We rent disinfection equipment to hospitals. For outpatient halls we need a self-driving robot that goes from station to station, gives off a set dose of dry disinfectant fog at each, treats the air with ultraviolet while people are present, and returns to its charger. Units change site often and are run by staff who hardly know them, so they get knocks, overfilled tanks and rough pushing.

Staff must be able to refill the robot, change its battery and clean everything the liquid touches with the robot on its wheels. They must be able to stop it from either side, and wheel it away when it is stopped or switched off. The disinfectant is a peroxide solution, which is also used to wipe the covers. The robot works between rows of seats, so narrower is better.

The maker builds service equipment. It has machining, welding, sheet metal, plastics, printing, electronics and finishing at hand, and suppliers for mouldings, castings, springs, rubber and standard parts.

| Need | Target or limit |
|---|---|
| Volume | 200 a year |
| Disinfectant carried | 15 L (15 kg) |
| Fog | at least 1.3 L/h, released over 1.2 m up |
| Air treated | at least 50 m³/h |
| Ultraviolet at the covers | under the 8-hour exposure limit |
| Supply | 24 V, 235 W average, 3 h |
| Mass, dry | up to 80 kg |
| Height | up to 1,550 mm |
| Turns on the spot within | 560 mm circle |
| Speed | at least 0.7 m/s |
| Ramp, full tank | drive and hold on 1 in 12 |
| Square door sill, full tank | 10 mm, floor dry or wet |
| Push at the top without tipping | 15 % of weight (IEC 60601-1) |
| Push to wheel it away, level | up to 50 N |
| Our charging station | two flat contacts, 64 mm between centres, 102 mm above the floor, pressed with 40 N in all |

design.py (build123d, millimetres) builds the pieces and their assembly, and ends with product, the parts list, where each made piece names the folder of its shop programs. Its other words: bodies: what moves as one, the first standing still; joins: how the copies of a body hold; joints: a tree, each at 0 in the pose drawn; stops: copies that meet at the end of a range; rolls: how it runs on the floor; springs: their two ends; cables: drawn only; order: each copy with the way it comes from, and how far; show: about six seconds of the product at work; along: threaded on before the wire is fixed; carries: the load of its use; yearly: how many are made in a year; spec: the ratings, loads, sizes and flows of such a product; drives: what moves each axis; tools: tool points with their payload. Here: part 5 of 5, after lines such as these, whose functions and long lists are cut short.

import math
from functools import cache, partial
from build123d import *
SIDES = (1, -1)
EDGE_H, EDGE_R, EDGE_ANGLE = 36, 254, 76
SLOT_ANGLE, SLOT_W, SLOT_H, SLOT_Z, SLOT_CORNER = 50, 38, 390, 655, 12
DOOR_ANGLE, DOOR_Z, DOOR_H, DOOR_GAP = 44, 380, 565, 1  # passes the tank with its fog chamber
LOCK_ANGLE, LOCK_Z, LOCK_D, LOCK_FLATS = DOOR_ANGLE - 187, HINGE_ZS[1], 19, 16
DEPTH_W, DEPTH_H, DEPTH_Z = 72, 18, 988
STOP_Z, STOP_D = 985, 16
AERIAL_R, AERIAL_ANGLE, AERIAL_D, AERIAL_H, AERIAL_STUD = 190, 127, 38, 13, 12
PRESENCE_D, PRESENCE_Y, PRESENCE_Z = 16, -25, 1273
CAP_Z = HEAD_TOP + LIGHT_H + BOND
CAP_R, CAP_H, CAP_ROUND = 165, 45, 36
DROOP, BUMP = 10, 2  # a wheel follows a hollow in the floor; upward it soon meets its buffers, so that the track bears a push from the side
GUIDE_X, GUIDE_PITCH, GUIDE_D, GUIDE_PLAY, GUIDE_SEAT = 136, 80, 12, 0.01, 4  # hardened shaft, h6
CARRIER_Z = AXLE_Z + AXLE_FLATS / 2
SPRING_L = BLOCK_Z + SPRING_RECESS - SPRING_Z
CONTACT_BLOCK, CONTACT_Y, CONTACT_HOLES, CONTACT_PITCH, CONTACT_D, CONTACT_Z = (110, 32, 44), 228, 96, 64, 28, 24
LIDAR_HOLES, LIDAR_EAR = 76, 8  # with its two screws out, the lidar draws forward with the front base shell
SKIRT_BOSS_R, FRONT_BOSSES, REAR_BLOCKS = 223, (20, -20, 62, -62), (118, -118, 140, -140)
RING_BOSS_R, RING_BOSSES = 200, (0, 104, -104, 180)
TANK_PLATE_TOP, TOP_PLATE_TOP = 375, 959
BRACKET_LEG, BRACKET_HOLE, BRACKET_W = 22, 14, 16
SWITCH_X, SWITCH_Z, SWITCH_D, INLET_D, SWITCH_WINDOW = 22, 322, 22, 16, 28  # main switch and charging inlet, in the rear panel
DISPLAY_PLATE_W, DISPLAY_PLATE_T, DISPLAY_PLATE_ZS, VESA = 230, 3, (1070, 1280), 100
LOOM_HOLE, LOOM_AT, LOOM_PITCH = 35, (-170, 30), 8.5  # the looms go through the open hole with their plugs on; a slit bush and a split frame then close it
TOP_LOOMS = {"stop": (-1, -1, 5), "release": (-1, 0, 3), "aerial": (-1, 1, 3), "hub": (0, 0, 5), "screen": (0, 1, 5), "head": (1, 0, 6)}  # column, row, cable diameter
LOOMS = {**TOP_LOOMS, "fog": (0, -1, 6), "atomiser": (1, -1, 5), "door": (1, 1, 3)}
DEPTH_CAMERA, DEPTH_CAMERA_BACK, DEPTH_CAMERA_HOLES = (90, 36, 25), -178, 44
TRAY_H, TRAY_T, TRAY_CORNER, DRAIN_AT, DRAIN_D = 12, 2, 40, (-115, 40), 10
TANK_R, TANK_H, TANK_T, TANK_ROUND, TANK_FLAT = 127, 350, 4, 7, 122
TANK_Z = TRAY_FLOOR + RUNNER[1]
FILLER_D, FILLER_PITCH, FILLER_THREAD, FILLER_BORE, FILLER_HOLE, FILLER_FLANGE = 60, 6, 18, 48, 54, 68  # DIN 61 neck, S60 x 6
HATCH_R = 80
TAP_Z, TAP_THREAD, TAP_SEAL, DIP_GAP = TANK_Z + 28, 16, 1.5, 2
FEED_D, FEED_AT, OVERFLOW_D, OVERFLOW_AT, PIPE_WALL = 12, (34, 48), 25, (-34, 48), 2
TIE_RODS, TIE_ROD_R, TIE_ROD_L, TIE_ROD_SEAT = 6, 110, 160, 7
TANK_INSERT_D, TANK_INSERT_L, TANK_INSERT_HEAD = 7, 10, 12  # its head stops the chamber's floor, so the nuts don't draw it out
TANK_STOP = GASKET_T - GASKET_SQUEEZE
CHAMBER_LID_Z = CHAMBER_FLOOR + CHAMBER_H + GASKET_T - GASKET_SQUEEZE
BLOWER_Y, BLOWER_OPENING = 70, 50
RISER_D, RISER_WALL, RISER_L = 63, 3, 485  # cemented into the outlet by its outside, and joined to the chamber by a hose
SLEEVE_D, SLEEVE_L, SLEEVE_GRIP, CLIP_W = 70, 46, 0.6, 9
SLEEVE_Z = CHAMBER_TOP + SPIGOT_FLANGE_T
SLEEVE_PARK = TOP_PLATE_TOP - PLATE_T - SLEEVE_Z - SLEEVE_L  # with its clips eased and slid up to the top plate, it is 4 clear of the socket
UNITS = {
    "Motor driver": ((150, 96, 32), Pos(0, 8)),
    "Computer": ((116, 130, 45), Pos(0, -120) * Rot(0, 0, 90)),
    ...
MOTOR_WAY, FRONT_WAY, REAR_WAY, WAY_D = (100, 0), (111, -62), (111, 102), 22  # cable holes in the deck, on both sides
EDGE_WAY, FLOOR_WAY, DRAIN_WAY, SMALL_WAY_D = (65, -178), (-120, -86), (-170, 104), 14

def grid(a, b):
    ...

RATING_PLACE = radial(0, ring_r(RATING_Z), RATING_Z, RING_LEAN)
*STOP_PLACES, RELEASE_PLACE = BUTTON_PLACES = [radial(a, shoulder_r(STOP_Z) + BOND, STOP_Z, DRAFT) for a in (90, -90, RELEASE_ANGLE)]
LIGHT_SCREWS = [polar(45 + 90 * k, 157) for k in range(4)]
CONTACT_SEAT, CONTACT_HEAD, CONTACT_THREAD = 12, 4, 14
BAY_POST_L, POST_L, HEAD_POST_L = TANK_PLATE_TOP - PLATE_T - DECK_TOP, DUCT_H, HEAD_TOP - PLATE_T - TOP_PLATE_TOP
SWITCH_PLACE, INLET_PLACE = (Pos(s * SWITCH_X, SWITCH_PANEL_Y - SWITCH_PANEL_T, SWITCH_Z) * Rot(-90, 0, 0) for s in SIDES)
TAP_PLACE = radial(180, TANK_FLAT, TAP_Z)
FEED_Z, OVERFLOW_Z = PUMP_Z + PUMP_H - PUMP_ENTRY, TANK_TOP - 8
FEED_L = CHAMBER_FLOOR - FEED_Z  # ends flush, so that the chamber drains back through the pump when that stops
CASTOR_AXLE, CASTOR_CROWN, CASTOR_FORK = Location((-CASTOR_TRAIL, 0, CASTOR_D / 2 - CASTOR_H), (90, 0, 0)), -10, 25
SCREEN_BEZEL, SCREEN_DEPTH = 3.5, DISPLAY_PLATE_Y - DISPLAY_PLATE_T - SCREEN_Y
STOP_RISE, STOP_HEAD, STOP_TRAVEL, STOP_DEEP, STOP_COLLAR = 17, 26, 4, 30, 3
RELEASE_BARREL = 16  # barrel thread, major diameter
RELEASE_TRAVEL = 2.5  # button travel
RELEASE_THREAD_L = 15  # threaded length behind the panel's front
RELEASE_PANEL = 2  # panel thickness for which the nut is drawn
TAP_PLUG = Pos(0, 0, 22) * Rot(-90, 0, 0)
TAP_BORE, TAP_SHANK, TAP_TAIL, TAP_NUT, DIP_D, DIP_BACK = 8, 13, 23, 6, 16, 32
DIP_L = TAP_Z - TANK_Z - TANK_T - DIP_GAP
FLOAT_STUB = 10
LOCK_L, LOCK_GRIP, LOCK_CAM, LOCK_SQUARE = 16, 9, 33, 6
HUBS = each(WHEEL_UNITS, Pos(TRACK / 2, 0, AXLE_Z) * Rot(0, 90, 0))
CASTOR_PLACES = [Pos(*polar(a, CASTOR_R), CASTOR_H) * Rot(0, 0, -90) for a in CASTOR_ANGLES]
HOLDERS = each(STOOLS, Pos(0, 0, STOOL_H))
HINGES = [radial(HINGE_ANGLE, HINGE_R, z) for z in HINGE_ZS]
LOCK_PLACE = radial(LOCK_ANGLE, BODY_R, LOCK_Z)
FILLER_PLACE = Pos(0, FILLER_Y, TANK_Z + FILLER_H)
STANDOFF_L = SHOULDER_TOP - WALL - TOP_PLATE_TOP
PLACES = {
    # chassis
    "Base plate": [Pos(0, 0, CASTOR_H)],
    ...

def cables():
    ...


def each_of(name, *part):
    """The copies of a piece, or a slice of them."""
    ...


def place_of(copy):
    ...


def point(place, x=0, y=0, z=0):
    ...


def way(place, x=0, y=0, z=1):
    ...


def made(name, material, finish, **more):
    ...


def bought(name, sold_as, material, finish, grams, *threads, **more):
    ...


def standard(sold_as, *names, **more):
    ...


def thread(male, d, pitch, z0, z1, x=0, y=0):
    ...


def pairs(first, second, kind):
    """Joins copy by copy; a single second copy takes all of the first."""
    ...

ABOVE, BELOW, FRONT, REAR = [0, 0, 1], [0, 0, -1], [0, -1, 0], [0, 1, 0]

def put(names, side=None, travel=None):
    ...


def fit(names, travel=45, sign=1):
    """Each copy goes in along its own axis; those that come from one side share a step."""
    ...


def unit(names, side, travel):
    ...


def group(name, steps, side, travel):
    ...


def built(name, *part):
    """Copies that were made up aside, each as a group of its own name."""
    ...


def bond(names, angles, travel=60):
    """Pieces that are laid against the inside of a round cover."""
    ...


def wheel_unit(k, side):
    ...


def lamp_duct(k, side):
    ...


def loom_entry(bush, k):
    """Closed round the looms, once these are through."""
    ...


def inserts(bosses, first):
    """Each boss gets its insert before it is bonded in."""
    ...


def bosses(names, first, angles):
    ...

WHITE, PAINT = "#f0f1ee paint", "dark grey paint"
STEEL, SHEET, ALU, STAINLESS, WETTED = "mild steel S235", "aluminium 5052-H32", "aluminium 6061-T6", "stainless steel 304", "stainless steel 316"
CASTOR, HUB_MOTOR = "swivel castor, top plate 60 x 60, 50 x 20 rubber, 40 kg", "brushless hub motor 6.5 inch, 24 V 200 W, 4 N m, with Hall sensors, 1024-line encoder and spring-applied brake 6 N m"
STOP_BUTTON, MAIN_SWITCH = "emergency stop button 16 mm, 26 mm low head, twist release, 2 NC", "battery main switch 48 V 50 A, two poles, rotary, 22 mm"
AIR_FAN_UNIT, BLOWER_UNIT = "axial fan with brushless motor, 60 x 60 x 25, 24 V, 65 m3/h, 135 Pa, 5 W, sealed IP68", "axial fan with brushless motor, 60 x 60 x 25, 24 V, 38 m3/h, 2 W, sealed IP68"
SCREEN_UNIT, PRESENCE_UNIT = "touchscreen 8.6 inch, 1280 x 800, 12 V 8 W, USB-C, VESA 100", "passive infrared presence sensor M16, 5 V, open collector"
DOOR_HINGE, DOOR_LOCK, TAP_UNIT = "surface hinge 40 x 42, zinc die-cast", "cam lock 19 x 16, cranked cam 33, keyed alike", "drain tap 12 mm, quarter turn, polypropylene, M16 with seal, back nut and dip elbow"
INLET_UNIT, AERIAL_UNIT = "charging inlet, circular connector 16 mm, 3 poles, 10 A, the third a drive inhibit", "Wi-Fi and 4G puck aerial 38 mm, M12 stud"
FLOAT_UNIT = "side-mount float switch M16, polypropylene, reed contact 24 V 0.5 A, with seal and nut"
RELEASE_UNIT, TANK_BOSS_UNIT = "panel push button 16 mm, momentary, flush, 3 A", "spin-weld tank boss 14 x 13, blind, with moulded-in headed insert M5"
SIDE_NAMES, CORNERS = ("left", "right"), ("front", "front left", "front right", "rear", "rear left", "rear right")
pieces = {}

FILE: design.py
for entry in [
    *(made(name, "ABS", WHITE) for name in ("Front base shell", "Rear base shell", "Flared ring", "Front panel", "Rear panel", "Service door", "Shoulder", "Front head shell", "Rear head shell", "Cap")),
    *(made(name, "ABS", "white plastic") for name in ("Battery mat", "Door stop", "Sonar bezel", "Skirt boss", "Skirt block", "Ring boss", "Panel boss", "Head boss")),
    made("Screen surround", "ABS", "#2f93a8 paint"),
    made("Lamp window", "PC", "#24262a plastic"),
    made("Camera window", "acrylic", "black plastic"),
    made("Light ring", "acrylic", "#ffffff plastic"),
    *(made(name, SHEET, "anodised aluminium") for name in ("Rating plate", "Tank plate", "Top plate", "Head plate", "Switch panel", "Display plate", "Lamp duct", "Duct cover", "Lamp stool")),
    *(made(name, STEEL, PAINT) for name in ("Base plate", "Deck")),
    *(made(name, STEEL, "zinc steel") for name in ("Battery guard", "Battery gate", "Board shelf", "Cover bracket")),
    *(made(name, ALU, "anodised aluminium") for name in ("Pillar", "Wheel carrier", "Axle clamp", "Upper block")),
    *(made(name, "aluminium 6063-T6", "anodised aluminium") for name in ("Bay post", "Frame post", "Head post")),
    made("Guide rod", "hardened shaft steel", "ground steel"),
    made("Tank strap", STAINLESS, "stainless steel"),
    made("Suspension spring", "spring steel", "blackened steel"),
    *(made(name, "rubber EPDM", "black rubber") for name in ("Rebound washer", "Bump buffer")),
    *(made(name, "foam", "black foam") for name in ("Battery pad", "Strap pad", "Tank gasket", "Chamber gasket")),  # closed-cell EPDM
    made("Contact block", "acetal (POM)", "black plastic"),
    made("Charging contact", "brass C360", "nickel"),
    made("Control board", "FR4", "green"),
    made("Tank", "HDPE", "#e6e8e0 plastic"),  # translucent, so that the level shows
    made("Drip tray", "PP", "black plastic"),
    *(made(name, "PP", "light grey plastic") for name in ("Tray boss", "Tray runner", "Drain spout", "Feed pipe", "Overflow pipe", "Chamber floor", "Chamber wall", "Chamber lid", "Baffle", "Splash guard", "Splash post", "Riser socket")),
    made("Riser", "PVC", "grey plastic"),
    made("Fog outlet", "PVC", "white plastic"),
    # Screws in metal get medium thread lock; those that touch ABS or acrylic, which it cracks, have a nylon patch
    standard("ISO7380 M3x6", "Board screw"),
    standard("ISO7380 M4x8", "Bracket screw", "Unit screw", "Shelf screw", "Switch panel screw", "Module screw", "Holder screw", "Duct screw", "Hidden screw", "Cover screw"),
    standard("ISO7380 M4x8", "Gate screw", "Skirt screw", "Floor sensor screw", "Duct cover screw"),
    standard("ISO7380 M4x8", "Loom frame screw", material=WETTED),
    standard("ISO7380 M4x10", "Foot screw", "Stool screw"),
    standard("ISO7380 M4x12", "Ring screw", "Hinge screw", "Standoff screw", "Contact block screw"),
    standard("ISO7380 M4x16", "Light ring screw", "Guard screw", "Underside screw"),
    standard("ISO7380 M4x20", "Skirt block screw"),
    standard("ISO7380 M4x20", "Strap screw", material=WETTED),
    standard("ISO7380 M4x30", "Fan screw", material=WETTED),
    standard("ISO7380 M4x35", "Blower screw", material=WETTED),
    standard("ISO7380 M5x8", "Contact screw", "Slot screw"),
    standard("ISO7380 M6x8", "Castor screw"),
    standard("ISO4762 M5x30", "Clamp screw"),
    standard("ISO4762 M6x20", "Guide screw", "Deck screw"),
    standard("ISO4762 M6x25", "Base screw"),
    standard("ISO4762 M5x20", "Post screw", material=STAINLESS),
    standard(f"ROD M5x{TIE_ROD_L}", "Tie rod", material=WETTED),
    standard("ISO4032 M5", "Chamber nut", material=WETTED),  # 0.6 N m
    standard("DIN466 M5", "Thumb nut", material=WETTED),
    standard("ISO7380 M4x6", "Cam screw"),
    standard("TAPPING 2.2x6.5", "Rating plate screw"),
    standard("ISO10511 M4", "Hinge nut"),
    standard("CLINCH M4", "Guard nut", "Bracket nut", "Module nut", "Stool nut"),
    standard("ISO7089 M5", "Chamber washer", material=WETTED),
    standard("INSERT M4x6", "Threaded insert"),
    standard("GLAND M12", "Cable gland"),
    standard("MAGNET 10x3", "Door magnet"),
    bought("Slot nut", "T-slot nut for profile, slot 5, M5, drop-in with ball, steel", "mild steel", "zinc steel", 2.2, thread(False, 5, 0.8, 0.8, -3.7)),
    bought("Board standoff", "hexagon standoff M3 x 10, female-female, 5.5 across flats, brass", "brass", "brass", 1.8, thread(False, 3, 0.5, 0, 5), thread(False, 3, 0.5, 10, 5)),
    bought("Shoulder standoff", "hexagon standoff M4 x 60, female-female, 8 across flats, brass", "brass", "nickel", 22, thread(False, 4, 0.7, 0, 12), thread(False, 4, 0.7, STANDOFF_L, STANDOFF_L - 12)),
    bought("Castor plate", CASTOR, "zinc steel", "zinc steel", 86),
    bought("Castor fork", CASTOR, "zinc steel", "zinc steel", 93),
    bought("Castor wheel", CASTOR, "rubber", "black rubber", 33),
    bought("Hub motor stator", HUB_MOTOR, "steel", "zinc steel", 1650),
    bought("Hub motor brake", HUB_MOTOR, "steel", "blackened steel", 270),
    bought("Hub motor rotor", HUB_MOTOR, "aluminium", "black paint", 1100),
    bought("Hub motor tyre", HUB_MOTOR, "rubber", "black rubber", 520),
    bought("Hub motor bearing", HUB_MOTOR, "steel", "steel", 40),
    bought("Guide bush", "linear ball bush 12 x 21 x 30, standard, 410 N", "bearing steel", "ground steel", 32),
    bought("Battery", "lithium iron phosphate battery pack 24 V 35 Ah, with protection circuit, coulomb-counting gauge on isolated RS485, 30 A fuse, 10 A charge fuse, thermistor, two keyed sockets and pull strap", "steel", "#1f4f9a paint", 9000),
    bought("Battery plug", "battery plug, 2 poles, 50 A, and 4 signal pins, keyed and touch-proof, side entry", "PA6", "yellow plastic", 16),
    bought("Charge plug", "battery plug, 2 poles, 15 A, keyed and touch-proof, side entry", "PA6", "yellow plastic", 7),
    bought("Floor sensor", "time-of-flight cliff sensor, 20 to 500 mm, 200 Hz, 24 V 0.3 W, RS485", "PC", "black plastic", 7),
    bought("Ring lug", "ring terminal M5, 16 mm pad, for 4 mm2", "copper", "tin", 4),
    bought("Lidar", "2D lidar scanner 10 m, 230 degrees, 12 V 4 W, Ethernet", "aluminium", "black plastic", 260, *(thread(False, 4, 0.7, 0, LIDAR_EAR, s * LIDAR_HOLES / 2) for s in SIDES)),
    bought("Safety edge", "pressure-sensitive safety edge 36 mm with 8k2 end resistor, self-adhesive, 660 long", "rubber EPDM", "black rubber", 240),
    bought("Sonar", "ultrasonic range sensor 22 mm in rubber sleeve, 0.25 to 2.5 m, RS485, 5 V", "rubber", "#e4e5e2 plastic", 14),
    bought("Infrared receiver", "infrared beacon receiver module 36 x 16, 5 V", "PC", "black plastic", 6),
    bought("Pilot lamp", "panel indicator LED 8 mm, blue, 24 V", "PC", "#3a46ff plastic", 3),
    bought("Motor driver", "dual hub motor servo driver 24 V, 2 x 15 A, 30 A peak, two brake outputs with an isolated release input, CAN", "aluminium", "black paint", 450),
    bought("Computer", "fanless navigation computer 12 V 25 W, Ethernet, USB, CAN, RS485", "aluminium", "dark grey paint", 1100),
    bought("Fuse block", "blade fuse block 6-way with negative bus: 20, 7.5, 5 and 5 A fuses", "PA6", "black plastic", 160),
    bought("Contactor", "DC contactor 50 A, normally open, coil 24 V 3 W", "PA6", "light grey plastic", 190),
    bought("Converter", "DC-DC converter 24 V to 12 V, 5 A", "aluminium", "aluminium", 110),
    bought("Inertial sensor", "inertial measurement unit, 6 axes, RS485, 5 V", "aluminium", "#c0281e paint", 45),
    bought("Charge diode", "dual ideal-diode module 60 V, 2 x 15 A, with terminals", "aluminium", "black paint", 60),
    bought("Fog relay", "power relay 30 A, normally open, coil 24 V 1.2 W", "PA6", "black plastic", 45),
    bought("Release relay", "relay module, two poles, normally open, 8 A, coil 24 V 0.5 W, with 2 A fuse", "PA6", "black plastic", 45),
    bought("Lamp ballast", "electronic lamp ballast 24 V DC, 15 W, with enable input", "aluminium", "white paint", 110),
    bought("Main switch body", MAIN_SWITCH, "PA6", "black plastic", 70, thread(True, SWITCH_D, 1, 0, 12)),
    bought("Main switch knob", MAIN_SWITCH, "PA6", "red plastic", 8),
    bought("Main switch nut", MAIN_SWITCH, "PA6", "black plastic", 3, thread(False, SWITCH_D, 1, 0, 5)),
    bought("Charging inlet", INLET_UNIT, "zinc die-cast", "nickel", 12, thread(True, INLET_D, 1, 0, 14)),
    bought("Charging inlet nut", INLET_UNIT, "brass", "nickel", 3, thread(False, INLET_D, 1, 0, 3)),
    bought("Door switch", "magnetic reed door switch, 24 V 0.5 A", "ABS", "white plastic", 6),
    bought("Junction box", "sealed junction box with 12 terminals, 24 V 10 A", "PA6", "grey plastic", 45),
    bought("Router", "Wi-Fi and 4G router, 12 V 3 W, Ethernet, with aerial socket", "ABS", "black plastic", 130),
    bought("Aerial", AERIAL_UNIT, "ABS", "white plastic", 22, thread(True, AERIAL_STUD, 1, 0, -14)),
    bought("Aerial nut", AERIAL_UNIT, "brass", "nickel", 4, thread(False, AERIAL_STUD, 1, 0, 4)),
    bought("USB hub", "USB-C hub with 3 ports, bus-powered, in a closed case", "aluminium", "black paint", 70),
    bought("Voice module", "USB loudspeaker and microphone module 5 V 3 W", "ABS", "black plastic", 70),
    bought("Air fan frame", AIR_FAN_UNIT, "pbt, glass-filled", "black plastic", 48),
    bought("Air fan rotor", AIR_FAN_UNIT, "pbt, glass-filled", "dark grey plastic", 32),
    bought("Blower frame", BLOWER_UNIT, "pbt, glass-filled", "black plastic", 38),
    bought("Blower rotor", BLOWER_UNIT, "pbt, glass-filled", "dark grey plastic", 26),
    bought("Filter mat", "washable filter mat 240 x 150 x 8, on self-adhesive hook tape", "foam", "grey foam", 9),
    bought("Ultraviolet lamp", "germicidal UV-C tube T8 15 W, 26 x 437, G13", "quartz glass", "#d8e6ff glass", 70),
    bought("Lamp holder", "lamp holder G13 with spring contact clips, screw-on, turn to lock", "PBT-GF30", "white plastic", 16),
    bought("Pump", "submersible centrifugal pump 24 V 5 W, 4 L/min, for peroxide", "PP", "black plastic", 120),
    bought("Float switch", FLOAT_UNIT, "PP", "white plastic", 14, thread(True, TAP_THREAD, 1.5, -TANK_T - TAP_SEAL, FLOAT_STUB)),
    bought("Float switch seal", FLOAT_UNIT, "rubber EPDM", "black rubber", 0.5),
    bought("Float switch nut", FLOAT_UNIT, "PP", "white plastic", 1.2, thread(False, TAP_THREAD, 1.5, 0, TAP_NUT)),
    bought("Atomiser", "ultrasonic atomiser, 5 discs 1.7 MHz, 24 V 90 W, 1.5 L/h, with level sensor and 65 C cut-out", "stainless steel 316", "stainless steel", 850),
    *(bought(name, f"self-adhesive closed-cell EPDM foam tape 5 x 5, {length} long", "foam", "black foam", 5) for name, length in (("Deck seal", 1450), ("Plate seal", 1330))),
    bought("Hose tie", "cable tie 3.6 x 140, nylon, 180 N", "pa66", "white plastic", 0.71, flexible=True),
    *(bought(name, f"top-hat cable bush for a {d} mm hole", "rubber EPDM", "black rubber", grams) for name, d, grams in (("Small bush", SMALL_WAY_D, 0.7), ("Cable bush", WAY_D, 1.2))),
    bought("Lamp lead bush", f"multi-hole cable grommet for a {SMALL_WAY_D} mm hole, 2 ways", "rubber EPDM", "black rubber", 2.4),
    bought("Spout bush", f"top-hat pipe grommet for a {SMALL_WAY_D} mm hole and a {DRAIN_D} mm pipe", "rubber EPDM", "black rubber", 0.8),
    *(bought(name, f"slit insert for a split cable entry, {LOOM_HOLE} mm hole, {len(looms)} ways", "rubber EPDM", "black rubber", 20) for name, looms in (("Loom bush", LOOMS), ("Top loom bush", TOP_LOOMS))),
    bought("Loom frame", f"half frame of a split cable entry, {LOOM_HOLE} mm hole, IP65", "PA6", "black plastic", 6),
    bought("Tank boss", TANK_BOSS_UNIT, "HDPE", "#e6e8e0 plastic", 1.8),
    bought("Tank insert", TANK_BOSS_UNIT, "stainless steel 316", "stainless steel", 3, thread(False, 5, 0.8, TANK_STOP, 1.5 - TANK_INSERT_L)),
    bought("Drain hose", "silicone hose 10 x 13, 350 long", "silicone", "#dfe3e6 silicone", 22),
    bought("Drain tap body", TAP_UNIT, "PP", "white plastic", 12, thread(True, TAP_THREAD, 1.5, 0, -TAP_SHANK)),
    bought("Drain tap plug", TAP_UNIT, "PP", "red plastic", 4),
    bought("Drain tap seal", TAP_UNIT, "rubber EPDM", "black rubber", 0.5),
    bought("Drain tap nut", TAP_UNIT, "PP", "white plastic", 1.2, thread(False, TAP_THREAD, 1.5, 0, TAP_NUT)),
    bought("Dip elbow", TAP_UNIT, "PP", "white plastic", 4),
    bought("Riser sleeve", f"silicone hose 63 x 70, {SLEEVE_L} long", "silicone", "#dfe3e6 silicone", 40),
    bought("Hose clip", "worm drive hose clip 60 to 80, 9 wide", "stainless steel 304", "stainless steel", 22, flexible=True),
    bought("Filler neck", "spin-weld tank neck DIN 61, S60 x 6", "HDPE", "#e6e8e0 plastic", 26, thread(True, FILLER_D, FILLER_PITCH, 0, -FILLER_THREAD - 2)),
    bought("Filler cap", "screw cap DIN 61, S60 x 6, with liner", "HDPE", "blue plastic", 18, thread(False, FILLER_D, FILLER_PITCH, 0, -FILLER_THREAD)),
    bought("Hinge fixed leaf", DOOR_HINGE, "zinc die-cast", "white paint", 24),
    bought("Hinge moving leaf", DOOR_HINGE, "zinc die-cast", "white paint", 18),
    bought("Lock barrel", DOOR_LOCK, "zinc die-cast", "chrome", 18, thread(True, LOCK_D, 1, 0, -LOCK_L)),
    bought("Lock plug", DOOR_LOCK, "zinc die-cast", "zinc steel", 15, thread(False, 4, 0.7, -LOCK_L - 2.2, 5.8 - LOCK_L)),
    bought("Lock cam", DOOR_LOCK, "zinc steel", "zinc steel", 9),
    bought("Lock nut", DOOR_LOCK, "zinc steel", "zinc steel", 3, thread(False, LOCK_D, 1, 0, 3)),
    bought("Depth camera", "stereo depth camera, USB, 5 V 2 W", "aluminium", "dark grey paint", 110, *(thread(False, 4, 0.7, 0, 8, s * DEPTH_CAMERA_HOLES / 2, TOP_PLATE_TOP + BRACKET_HOLE - DEPTH_Z) for s in SIDES)),
    bought("Stop button body", STOP_BUTTON, "pa6", "light grey plastic", 10, thread(True, STOP_D, 1, 0, -12)),
    bought("Stop button head", STOP_BUTTON, "pa6", "#8c1420 plastic", 5),
    bought("Stop button nut", STOP_BUTTON, "pa6", "grey plastic", 1.5, thread(False, STOP_D, 1, 0, 4)),
    bought("Release button body", RELEASE_UNIT, STAINLESS, "stainless steel", 13.7, thread(True, RELEASE_BARREL, 1, 0, -RELEASE_THREAD_L)),
    bought("Release button key", RELEASE_UNIT, STAINLESS, "stainless steel", 2.3),
    bought("Release button nut", RELEASE_UNIT, "nickel brass", "nickel", 2.4, thread(False, RELEASE_BARREL, 1, -RELEASE_PANEL, -RELEASE_PANEL - 3)),
    bought("Touchscreen", SCREEN_UNIT, "aluminium", "black plastic", 700, *(thread(False, 4, 0.7, -SCREEN_DEPTH, 8 - SCREEN_DEPTH, x, y) for x, y in grid(VESA, VESA))),
    bought("Touchscreen glass", SCREEN_UNIT, "glass", "#8ff0f5 plastic", 55),
    bought("Presence sensor", PRESENCE_UNIT, "HDPE", "dark grey plastic", 9, thread(True, PRESENCE_D, 1, 0, -16)),
    bought("Presence sensor nut", PRESENCE_UNIT, "pa6", "grey plastic", 1.5, thread(False, PRESENCE_D, 1, 0, 4)),
    bought("LED strip", "white LED strip 24 V 5 W, 10 wide, self-adhesive", "silicone", "white plastic", 20),
    bought("Cap camera", "flush-mount USB camera 18 mm, 5 V 1 W", "ABS", "black plastic", 12),
]:
    pieces.update(entry)

bodies, joints, stops, springs, drives = {"frame": ["Base plate-1"]}, [], [], [], []
for k, side in enumerate(SIDE_NAMES):
    half = lambda name: each_of(name, k * len(PLACES[name]) // 2, (k + 1) * len(PLACES[name]) // 2)
    carrier, wheel, button, lamp = side + " carrier", side + " wheel", side + " stop button", side + " lamp"
    bodies[carrier] = [copy for name in ("Wheel carrier", "Guide bush", "Hub motor stator", "Hub motor brake", "Axle clamp", "Clamp screw") for copy in half(name)]
    bodies[wheel] = half("Hub motor rotor") + half("Hub motor tyre") + half("Hub motor bearing")
    bodies[button], bodies[lamp] = half("Stop button head"), half("Ultraviolet lamp")
    joints += [
        {"name": side + " suspension", "type": "slide", "on": "frame", "moves": carrier, "at": [SIDES[k] * GUIDE_X, 0, CARRIER_Z], "axis": ABOVE, "range": [-DROOP, BUMP]},
        {"name": wheel, "type": "hinge", "on": carrier, "moves": wheel, "at": point(HUBS[k]), "axis": [1, 0, 0]},
        {"name": button, "type": "slide", "on": "frame", "moves": button, "at": point(STOP_PLACES[k]), "axis": way(STOP_PLACES[k], z=-1), "range": [0, STOP_TRAVEL], "holds_by": half("Stop button head") + half("Stop button body")},
        {"name": lamp, "type": "hinge", "on": "frame", "moves": lamp, "at": point(HOLDERS[2 * k]), "axis": ABOVE, "holds_by": half("Ultraviolet lamp") + half("Lamp holder")[:1]},
    ]
    stops += [{"joint": side + " suspension", "at": end, "between": half("Wheel carrier") + [washer]} for end, washer in ((-DROOP, half("Rebound washer")[0]), (BUMP, half("Bump buffer")[0]))]
    springs += [{"copy": copy, "from": ["frame", point(place_of(copy), z=SPRING_L)], "to": [carrier, point(place_of(copy))]} for copy in half("Suspension spring")]
    drives.append({"joint": wheel, "by": half("Hub motor stator") + half("Hub motor rotor"), "rated": 4, "peak": 12, "speed": 540, "brake": True})
for k, (corner, place) in enumerate(zip(CORNERS, CASTOR_PLACES)):
    fork, wheel = corner + " swivel", corner + " castor"
    bodies[fork], bodies[wheel] = [f"Castor fork-{k + 1}"], [f"Castor wheel-{k + 1}"]
    joints += [
        {"name": fork, "type": "hinge", "on": "frame", "moves": fork, "at": point(place), "axis": ABOVE},
        {"name": wheel, "type": "hinge", "on": fork, "moves": wheel, "at": point(place * CASTOR_AXLE), "axis": [1, 0, 0]},
    ]
for fan, name, k, rated, rpm in (("left air fan", "Air fan", 1, 0.004, 6800), ("right air fan", "Air fan", 2, 0.004, 6800), ("blower", "Blower", 1, 0.003, 4500)):
    frame, rotor = f"{name} frame-{k}", f"{name} rotor-{k}"
    bodies[fan] = [rotor]
    joints.append({"name": fan, "type": "hinge", "on": "frame", "moves": fan, "at": point(place_of(rotor)), "axis": way(place_of(rotor))})
    drives.append({"joint": fan, "by": [frame, rotor], "rated": rated, "peak": 2 * rated, "speed": 6 * rpm})
bodies.update({
    "door": ["Service door-1", "Door magnet-1", "Filter mat-1", "Lock barrel-1", "Lock nut-1", *each_of("Hinge moving leaf"), *each_of("Hinge screw", 6, 12), *each_of("Hinge nut", 6, 12)],
    "lock": ["Lock plug-1", "Lock cam-1", "Cam screw-1"], "drain tap": ["Drain tap plug-1"], "main switch": ["Main switch knob-1"], "filler cap": ["Filler cap-1"],
    "release button": ["Release button key-1"], "riser sleeve": ["Riser sleeve-1", *each_of("Hose clip")],
})
joints += [
    {"name": "door", "type": "hinge", "on": "frame", "moves": "door", "at": point(HINGES[0]), "axis": BELOW, "range": [0, 180], "after": {"lock": 90}},
    {"name": "lock", "type": "hinge", "on": "door", "moves": "lock", "at": point(LOCK_PLACE), "axis": way(LOCK_PLACE), "range": [0, 90], "holds_by": ["Lock plug-1", "Lock barrel-1"]},
    {"name": "drain tap", "type": "hinge", "on": "frame", "moves": "drain tap", "at": point(TAP_PLACE * TAP_PLUG), "axis": BELOW, "range": [0, 90], "holds_by": ["Drain tap plug-1", "Drain tap body-1"]},
    {"name": "main switch", "type": "hinge", "on": "frame", "moves": "main switch", "at": point(SWITCH_PLACE), "axis": REAR, "range": [0, 90], "holds_by": ["Main switch knob-1", "Main switch body-1"]},
    {"name": "release button", "type": "slide", "on": "frame", "moves": "release button", "at": point(RELEASE_PLACE), "axis": way(RELEASE_PLACE, z=-1), "range": [0, RELEASE_TRAVEL],
     "holds_by": ["Release button key-1", "Release button body-1"]},
    {"name": "riser sleeve", "type": "slide", "on": "frame", "moves": "riser sleeve", "at": [0, 0, SLEEVE_Z], "axis": ABOVE, "range": [0, SLEEVE_PARK], "holds_by": ["Riser sleeve-1", "Riser-1"]},
    {"name": "filler cap", "type": "screw", "on": "frame", "moves": "filler cap", "at": point(FILLER_PLACE), "axis": ABOVE, "pitch": FILLER_PITCH, "range": [0, 1080], "comes_out": True},
]
stops.append({"joint": "door", "at": 0, "between": ["Service door-1", "Door stop-1"]})
stops += [{"joint": "riser sleeve", "at": end, "between": ["Riser sleeve-1", copy]} for end, copy in ((0, "Riser socket-1"), (SLEEVE_PARK, "Top plate-1"))]

joins = [
    *pairs(each_of("Guide bush"), each_of("Wheel carrier"), "glue"),  # retaining compound; set flush with the carrier's faces
    *pairs(each_of("Bump buffer"), each_of("Upper block"), "glue"),
    *pairs(each_of("Charging contact"), ["Contact block-1"], "press"),
    *pairs(each_of("Guard nut"), each_of("Battery guard"), "press"),
    *pairs(each_of("Bracket nut"), each_of("Cover bracket", 2, None), "press"),
    *pairs(each_of("Stool nut"), each_of("Lamp stool"), "press"),
    *pairs(each_of("Module nut"), ["Display plate-1"], "press"),
    ["Battery mat-1", "Base plate-1", "glue"],
    *pairs(each_of("Battery pad"), ["Battery gate-1"], "glue"),
    *pairs(["Battery plug-1", "Charge plug-1"], ["Battery-1"], "press"),
    *pairs(each_of("Strap pad"), each_of("Tank strap", 1, None), "glue"),  # laid on the flange with the adhesive up, each sticks to its strap
    *pairs(["Deck seal-1", *each_of("Plate seal")], ["Deck-1", "Tank plate-1", "Top plate-1"], "glue"),
    # ABS on ABS and PVC is solvent-cemented; windows, the light ring and the sensors are bonded with silicone; foam and strips are self-adhesive
    *pairs(each_of("Skirt boss"), ["Front base shell-1"], "glue"),
    *pairs(each_of("Threaded insert"), each_of("Skirt boss") + each_of("Skirt block") + each_of("Panel boss") + each_of("Head boss"), "press"),  # knurled and melted in
    *pairs(["Safety edge-1", "Infrared receiver-1", "Pilot lamp-1"], ["Front base shell-1"], "glue"),
    ["Infrared receiver-2", "Rear base shell-1", "glue"],
    *pairs(each_of("Small bush"), ["Base plate-1"], "press"),
    *pairs([*each_of("Cable bush"), "Top loom bush-1"], [*["Deck-1"] * 6, "Head plate-1", "Top plate-1"], "press"),
    *pairs(["Loom bush-1", "Spout bush-1", *each_of("Lamp lead bush")], ["Tank plate-1"], "press"),
    *pairs(["Filler neck-1", *each_of("Tank boss")], ["Tank-1"], "weld"),  # spun in
    ["Drain hose-1", "Drain spout-1", "press"],
    ["Hose tie-1", "Drain hose-1", "clamp"],
    *pairs(each_of("Sonar"), ["Front base shell-1"] * 2 + ["Rear base shell-1"] * 2 + each_of("Sonar bezel"), "press"),
    *pairs(each_of("Ring boss"), ["Flared ring-1"], "glue"),
    *pairs(each_of("Lamp window") + each_of("Sonar bezel") + each_of("Panel boss"), ["Front panel-1"], "glue"),
    ["Door stop-1", "Rear panel-1", "glue"],
    *pairs(["Door magnet-1", "Filter mat-1"], ["Service door-1"], "glue"),
    *pairs(["Camera window-1", "Aerial nut-1"], ["Shoulder-1"], "glue"),
    *pairs(["Screen surround-1", *each_of("Head boss")], ["Front head shell-1"], "glue"),
    *pairs(["Light ring-1", "Cap camera-1", "Fog outlet-1"], ["Cap-1"], "glue"),
    ["Riser-1", "Fog outlet-1", "glue"],
    ["LED strip-1", "Light ring-1", "glue"],
    # polypropylene is welded with hot gas; a jig locates the tray's bosses and runners meanwhile
    *pairs(["Drain spout-1", *each_of("Tray boss"), *each_of("Tray runner")], ["Drip tray-1"], "weld"),
    *pairs(["Feed pipe-1", "Overflow pipe-1"], ["Chamber floor-1"], "weld"),
    *pairs(["Chamber floor-1", "Baffle-1"], ["Chamber wall-1"], "weld"),
    *pairs(["Riser socket-1", *each_of("Splash post")], ["Chamber lid-1"], "weld"),
    *pairs(each_of("Splash post"), ["Splash guard-1"], "weld"),
    ["Pump-1", "Feed pipe-1", "press"],
    ["Dip elbow-1", "Drain tap body-1", "press"],
    ["Atomiser-1", "Chamber floor-1", "rests"],
    *pairs(each_of("Hose clip"), ["Riser sleeve-1"], "clamp"),
]

BY_HATCH = [[0, -HATCH_R, 0], [20, 0, 0], [0, 0, TANK_H]]
order = [
    *({"group": bracket, "steps": put(bracket) + fit(nut, 10)} for bracket, nut in zip(each_of("Cover bracket", 2, None), each_of("Bracket nut"))),
    *put("Base plate-1"), *fit(each_of("Small bush")), *fit(each_of("Floor sensor")), *fit(each_of("Floor sensor screw")),
    *inserts(each_of("Skirt block"), 5), *put(built("Skirt block"), ABOVE, 30), *fit(each_of("Skirt block screw")),
    *(step for k in range(len(CORNERS)) for step in put([f"Castor {part}-{k + 1}" for part in ("plate", "fork", "wheel")], BELOW, 80)),
    *fit(each_of("Castor screw"), 80),
    *put(each_of("Guide rod") + each_of("Pillar"), ABOVE, 40), *fit(each_of("Base screw"), 80),  # those of the guide rods are tightened last, with the carriers on
    *put(each_of("Rebound washer"), ABOVE, 120),
    *wheel_unit(0, "left"), *wheel_unit(1, "right"),
    *put(each_of("Cover bracket", 2) + built("Cover bracket", 16, 18), ABOVE, 40), *fit(each_of("Bracket screw", 2) + each_of("Bracket screw", 8, 10)), *put("Battery mat-1", ABOVE, 130),
    *(step for k in (1, 2) for step in group(f"guard {k}", put(f"Battery guard-{k}") + fit(each_of("Guard nut", 4 * k - 4, 4 * k), 10), ABOVE, 120)),
    *fit(each_of("Guard screw"), 80),
    *group("frame", put("Deck-1") + fit("Deck seal-1", 20) + fit(each_of("Cable bush", 6)) + put(each_of("Bay post"), ABOVE, 30) + fit(each_of("Post screw", 4)), ABOVE, 60),
    *fit(each_of("Deck screw")),
    *group("ring", put("Flared ring-1") + bond(each_of("Ring boss"), RING_BOSSES) + put("Rating plate-1", way(RATING_PLACE), 20) + fit(each_of("Rating plate screw")), ABOVE, BAY_POST_L + 30),
    *fit(each_of("Ring screw")),
    *put([name + "-1" for name in UNITS] + each_of("Lamp ballast"), ABOVE, BAY_POST_L), *fit(each_of("Unit screw")),
    *group("shelf", put("Board shelf-1") + fit(each_of("Board standoff")) + fit(each_of("Board screw", 4), 70) + fit("Control board-1") + fit(each_of("Board screw", 4, 8)), ABOVE, BAY_POST_L),
    *fit(each_of("Shelf screw"), 90),
    *group("tank shelf", put("Tank plate-1") + fit(["Plate seal-1", "Spout bush-1", *each_of("Lamp lead bush")]) + put(each_of("Frame post"), ABOVE, 30) + fit(each_of("Post screw", 8, 12))
           + fit(built("Cover bracket", 2, 4)) + fit(each_of("Bracket screw", 2, 4)) + put(built("Cover bracket", 6, 8), ABOVE, 30) + fit(each_of("Foot screw", 2))
           + fit("Switch panel-1") + fit(each_of("Switch panel screw")) + unit(["Main switch body", "Main switch knob"], FRONT, 50) + fit("Main switch nut-1") + put("Charging inlet-1", FRONT, 30) + fit("Charging inlet nut-1"), ABOVE, 100),
    *fit(each_of("Post screw", 4, 8)), *loom_entry("Loom bush-1", 0),
    *group("tray", put("Drip tray-1") + fit(each_of("Tray boss")) + put(each_of("Tray runner"), ABOVE, 30) + put("Drain spout-1", BELOW, 30), ABOVE, POST_L + 30),
    {"put": ["Drain hose-1"], "in_place": "threaded"}, {"put": ["Hose tie-1"], "in_place": "tied"},
    *put("Tank strap-1", ABOVE, POST_L), *fit("Strap screw-1"),
    *group("top", put("Top plate-1") + fit("Plate seal-2") + put(each_of("Head post") + each_of("Shoulder standoff"), ABOVE, 30) + fit(each_of("Post screw", 16, 20) + each_of("Standoff screw", 4))
           + fit(built("Cover bracket", 4, 6)) + fit(each_of("Bracket screw", 4, 6)) + put(built("Cover bracket", 8, 10), BELOW, 30) + put(built("Cover bracket", 10, 12), ABOVE, 30) + fit(each_of("Foot screw", 2, 6))
           + fit("Depth camera-1") + fit(each_of("Hidden screw", 4, 6)) + fit(["Door switch-1", *each_of("Junction box")]) + fit(each_of("Module screw", 6))
           + [step for k in (1, 2) for step in put([f"Air fan frame-{k}", f"Air fan rotor-{k}"], ABOVE, 30)] + fit(each_of("Fan screw")), ABOVE, 80),
    *fit(each_of("Post screw", 12, 16)), *loom_entry("Top loom bush-1", 1),
    *lamp_duct(0, "left"), *lamp_duct(1, "right"),
    *group("shoulder", put("Shoulder-1") + fit("Camera window-1") + [step for k in (1, 2) for step in put([f"Stop button body-{k}", f"Stop button head-{k}"], way(STOP_PLACES[k - 1]), 40)]
           + unit(["Release button body", "Release button key"], way(RELEASE_PLACE), 40) + fit(each_of("Stop button nut")) + fit("Release button nut-1", sign=-1) + fit("Aerial nut-1"), ABOVE, HEAD_POST_L),
    *fit(each_of("Standoff screw", 4, 6)),
    *put(each_of("Slot nut"), ABOVE, HEAD_POST_L),
    *group("display mount", put("Display plate-1") + fit(each_of("Module nut"), 10) + fit(["USB hub-1", "Voice module-1"]) + fit(each_of("Module screw", 6, 10)), FRONT, 150),
    *fit(each_of("Slot screw")),
    *group("head top", put("Head plate-1") + fit("Cable bush-7") + fit(built("Cover bracket", 14, 16)) + fit(each_of("Bracket screw", 6, 8)), ABOVE, 90),
    *fit(each_of("Post screw", 20, 24)),
    *group("cap", put("Cap-1") + fit("Cap camera-1") + fit("Fog outlet-1", sign=-1) + put("Riser-1", BELOW, 40) + put("Light ring-1", BELOW, RISER_L) + put("LED strip-1", BELOW, RISER_L), ABOVE, RISER_L),
    *({"put": [copy], "path": [[0, 0, -40], [x, y, 0]]} for copy, (x, y) in zip(each_of("Light ring screw"), LIGHT_SCREWS)),
    *group("face", put("Front head shell-1") + put("Screen surround-1", REAR, 180) + bosses(each_of("Head boss"), 13, [0] * 4) + fit(each_of("Presence sensor")) + fit(each_of("Presence sensor nut")), FRONT, 200),
    *unit(["Touchscreen", "Touchscreen glass"], FRONT, 90), *fit(each_of("Hidden screw", 6, 14)),
    *put(built("Cover bracket", 12, 14), REAR, 90), *fit(each_of("Standoff screw", 6, 8)),
    *put("Rear head shell-1", REAR, 200), *fit(each_of("Cover screw", 4, 8)), *fit("Aerial-1"),  # by hand, with its lead plugged on
    *group("front", put("Front panel-1") + bond(each_of("Lamp window"), (SLOT_ANGLE, -SLOT_ANGLE)) + bosses(each_of("Panel boss"), 9, (90, -90, 90, -90)) + fit(each_of("Sonar bezel")) + fit(each_of("Sonar", 4, 6)), FRONT, 240),
    *fit(each_of("Hidden screw", 4), 240),
    *group("sleeve", put("Riser sleeve-1") + fit(each_of("Hose clip"), SLEEVE_L), BELOW, 30),
    # the fog unit is built and leak-tested on the bench, and goes in as it comes out for service, under the parked sleeve
    {"group": "chamber", "steps": put("Chamber floor-1") + put(["Feed pipe-1", "Overflow pipe-1"], BELOW, 100) + fit("Chamber wall-1") + put("Baffle-1", ABOVE, 40)
     + put("Pump-1", BELOW, 30)},
    {"group": "chamber top", "steps": put("Chamber lid-1") + fit(each_of("Splash post"), sign=-1) + fit("Splash guard-1", sign=-1) + fit("Riser socket-1") + fit(each_of("Cable gland"))
     + unit(["Blower frame", "Blower rotor"], ABOVE, 30) + fit(each_of("Blower screw"))},
    {"group": "fog unit", "steps": put("Tank-1") + fit("Filler neck-1") + [step for pair in zip(each_of("Tank boss"), each_of("Tank insert")) for step in put(list(pair), ABOVE, 30)]
           + [{"put": ["Float switch-1", "Float switch seal-1"], "path": BY_HATCH}] + fit("Float switch nut-1")
           + unit(["Drain tap body", "Drain tap plug", "Drain tap seal"], REAR, 40)
           + [{"put": [copy], "path": BY_HATCH} for copy in ("Drain tap nut-1", "Dip elbow-1")] + fit(each_of("Tie rod"))
           + fit("Tank gasket-1", TIE_ROD_L) + put("@chamber", ABOVE, 380) + fit(each_of("Chamber washer"), TIE_ROD_L) + fit(each_of("Chamber nut"), TIE_ROD_L) + fit("Atomiser-1", 150)
           + fit("Chamber gasket-1") + put("@chamber top", ABOVE, 40) + fit(each_of("Thumb nut")) + fit("Filler cap-1")},
    {"put": ["@fog unit"], "from": REAR, "travel": 360, "aside": {copy: [0, 0, SLEEVE_PARK] for copy in bodies["riser sleeve"]}},
    *({"put": [copy], "path": [[0, 0, 20], [0, 160, 0]]} for copy in each_of("Strap pad") + each_of("Tank strap", 1, None)), *fit(each_of("Strap screw", 1, None)),
    {"group": "door leaf", "steps": put("Service door-1") + put(["Door magnet-1", "Filter mat-1"], FRONT, 20) + unit(["Lock barrel", "Lock plug"], way(LOCK_PLACE), 40) + fit("Lock nut-1")},
    *group("rear", put("Rear panel-1") + put("@door leaf", REAR, 80) + bond(["Door stop-1"], [180 + DOOR_ANGLE])
           + [step for k in range(len(HINGES)) for step in put([f"Hinge fixed leaf-{k + 1}", f"Hinge moving leaf-{k + 1}"], way(HINGES[0]), 20)] + fit(each_of("Hinge screw")) + fit(each_of("Hinge nut"))
           + fit("Lock cam-1", sign=-1) + fit("Cam screw-1"), REAR, 240),
    *fit(each_of("Cover screw", 4)),
    *group("front base", put("Front base shell-1") + bosses(each_of("Skirt boss"), 1, FRONT_BOSSES) + put("Safety edge-1", FRONT, 80)
           + fit(each_of("Sonar", 2) + ["Infrared receiver-1", "Pilot lamp-1"], 25) + put("Lidar-1", BELOW, 150), FRONT, 280),
    *fit(each_of("Underside screw"), 80),
    # the pack goes in last, as it comes out for service
    *put("Battery-1", REAR, 330), *fit(["Battery plug-1", "Charge plug-1"], 60),
    {"group": "contacts", "steps": put("Contact block-1") + fit(each_of("Charging contact"), sign=-1) + fit(each_of("Ring lug")) + fit(each_of("Contact screw"))},
    *group("gate", put("Battery gate-1") + fit(each_of("Battery pad"), 10) + put("@contacts", REAR, 30) + fit(each_of("Contact block screw")), REAR, 80), *fit(each_of("Gate screw"), 80),
    *group("rear base", put("Rear base shell-1") + fit(each_of("Sonar", 2, 4) + ["Infrared receiver-2"], 25), REAR, 240),
    *fit(each_of("Skirt screw")),
]

FANS = ("left air fan", "right air fan", "blower")
product = {
    "name": "Hospital disinfection spray robot",
    "yearly": 200,
    "pieces": pieces,
    "bodies": bodies,
    "joins": joins,
    "joints": joints,
    "stops": stops,
    "springs": springs,
    "drives": drives,
    "tools": [{"on": "Tank-1", "at": [0, 0, TANK_Z + TANK_H / 2], "payload_kg": 15}],
    "rolls": {"along": FRONT, "wheels": [[side + " wheel", f"Hub motor tyre-{k + 1}"] for k, side in enumerate(SIDE_NAMES)] + [[corner + " castor", f"Castor wheel-{k + 1}"] for k, corner in enumerate(CORNERS)]},
    "carries": [{"on": ["Tank-1"], "newtons": 150}],

    # Rails; a sheathed cable holds its return and signal cores, and its plugs are drawn as the sockets alone
    #   24 V battery, 35 Ah, 30 A fuse, 2.5 mm2: main switch, then the fuse block.
    #   Charge, 8 A: rear contacts or the charging inlet, each through one half of the charge diode, straight to the battery.
    #     The diode keeps both dead, and needs no supply: a flat or switched-off robot charges too.
    #     The charger's plug bridges the inlet's third pole to minus; that pulls down the gate of the contactor's switch, so the robot can't drive off on its lead.
    #   24 V drives, 20 A fuse, 6 A rated and 20 A peak at 0.8 m/s: contactor, then the motor driver, whose brake outputs hold both brakes off (0.3 A each).
    #     Without that rail the springs apply them: 12 N m in all against 6 on a 1 in 12 ramp, and a stop in 0.25 m.
    #   24 V brake release, 2 A fuse, 0.6 A, from the battery's side of the main switch: while the button on the shoulder is held, the release relay puts both poles on the
    #     driver's release input, stopped or switched off, and 25 N wheel the robot away. The robot shuts down with a tenth of its charge left: five hours of release.
    #   24 V fog, 7.5 A fuse, 3.8 A: fog relay, junction box, then the atomiser.
    #   24 V control, 5 A fuse, 2.7 A: control board, which switches the small loads and makes 5 V (0.3 A) and 3.3 V (0.1 A).
    #   12 V, 5 A from the converter (5 A fuse): router, and computer, which feeds the lidar, the touchscreen and the USB hub.
    # Stop buttons (yellow lead), both in series, with no software in either channel:
    #   first contacts: the supply of the coils of the contactor and the fog relay
    #   second contacts: the enable of the board's gate driver, so that pump, blower, air fans and lamps go off too; the controller also reads it
    # The lidar slows it to 0.2 m/s within 0.5 m of anything, and it docks at 0.05 m/s; the safety edge is the last resort, and drops the contactor through the controller.
    # The edge is read as a voltage: 1.65 V is sound; under 1.2 V (pressed) or over 2.1 V (lead broken or unplugged) it stops.
    # It runs faster than 0.2 m/s only over floor that the depth camera has seen. From 0.2 m/s it stops in 20 mm, and the floor sensors look 45 mm ahead of the leading castor;
    # one that finds no floor, or doesn't answer, stops it.
    # Loads and inputs:
    #   hub motors with their brakes, Hall sensors and encoders: motor driver, one black cable each; the driver is on the CAN bus
    #   lamps: ballasts, white PTFE leads to both holders; ballasts: board output, whose gate drive passes through the door switch
    #   coils of the contactor and the fog relay, pilot lamp: board outputs
    #   safety edge, both infrared receivers, the inlet's inhibit pole, and the voltage on the charging contacts (from the charge diode): board inputs
    #   pump, blower, float switch: board, by the fog loom and the junction box under the top plate; the pump's and the atomiser's leads get their screw-on plugs behind the lid's glands
    #   air fans, LED strip, presence sensors: board, by the head loom and the junction box on the top plate; the air fans rest while it fogs
    #   inertial sensor and six sonars: the board's RS485 bus, from one to the next; six floor sensors: its second leg, with 24 V behind a 0.5 A fuse
    #   the pack's gauge (charge left, current, temperature): computer, by RS485 from the load plug's signal pins (A, B, ground, screen); it sends the robot to its charger, and shuts it down
    #   touchscreen: computer, USB-C; both cameras and the voice module: USB hub; router: computer, Ethernet, with a coaxial lead to the aerial
    "cables": cables(),
    "order": order,
    "show": [
        {"light": True, "seconds": 0.5},
        {"move": {"roll": 600, **dict.fromkeys(FANS, 2160)}, "seconds": 2},
        {"move": dict.fromkeys(FANS, 4320), "seconds": 1.5, "steady": True},
        {"move": {"roll": 1200, **dict.fromkeys(FANS, 6480)}, "seconds": 2},
    ],
    "spec": {
        "grams": 70000, "size": [None, EDGE_R + CONTACT_Y + CONTACT_BLOCK[1] / 2 + CONTACT_HEAD, CAP_Z + CAP_H], "volts": 24, "watts": 235, "run_hours": 3,
        "flows": [
            {"of": "water", "bar": 0.2, "in": [*FEED_AT, FEED_Z + 2], "out": [*FEED_AT, FEED_Z + FEED_L - 2], "bore": 7},
            {"of": "water", "bar": 0.05, "in": point(TAP_PLACE, y=3 - DIP_L, z=-DIP_BACK), "out": point(TAP_PLACE, z=41), "open": {"drain tap": 90}, "shut": {"drain tap": 0}, "bore": 7},
            {"of": "air", "bar": 0.002, "in": [0, BLOWER_Y, CHAMBER_LID_Z + 2], "out": [0, 0, CAP_Z + CAP_H - 2], "bore": 16},
        ],
    },
}
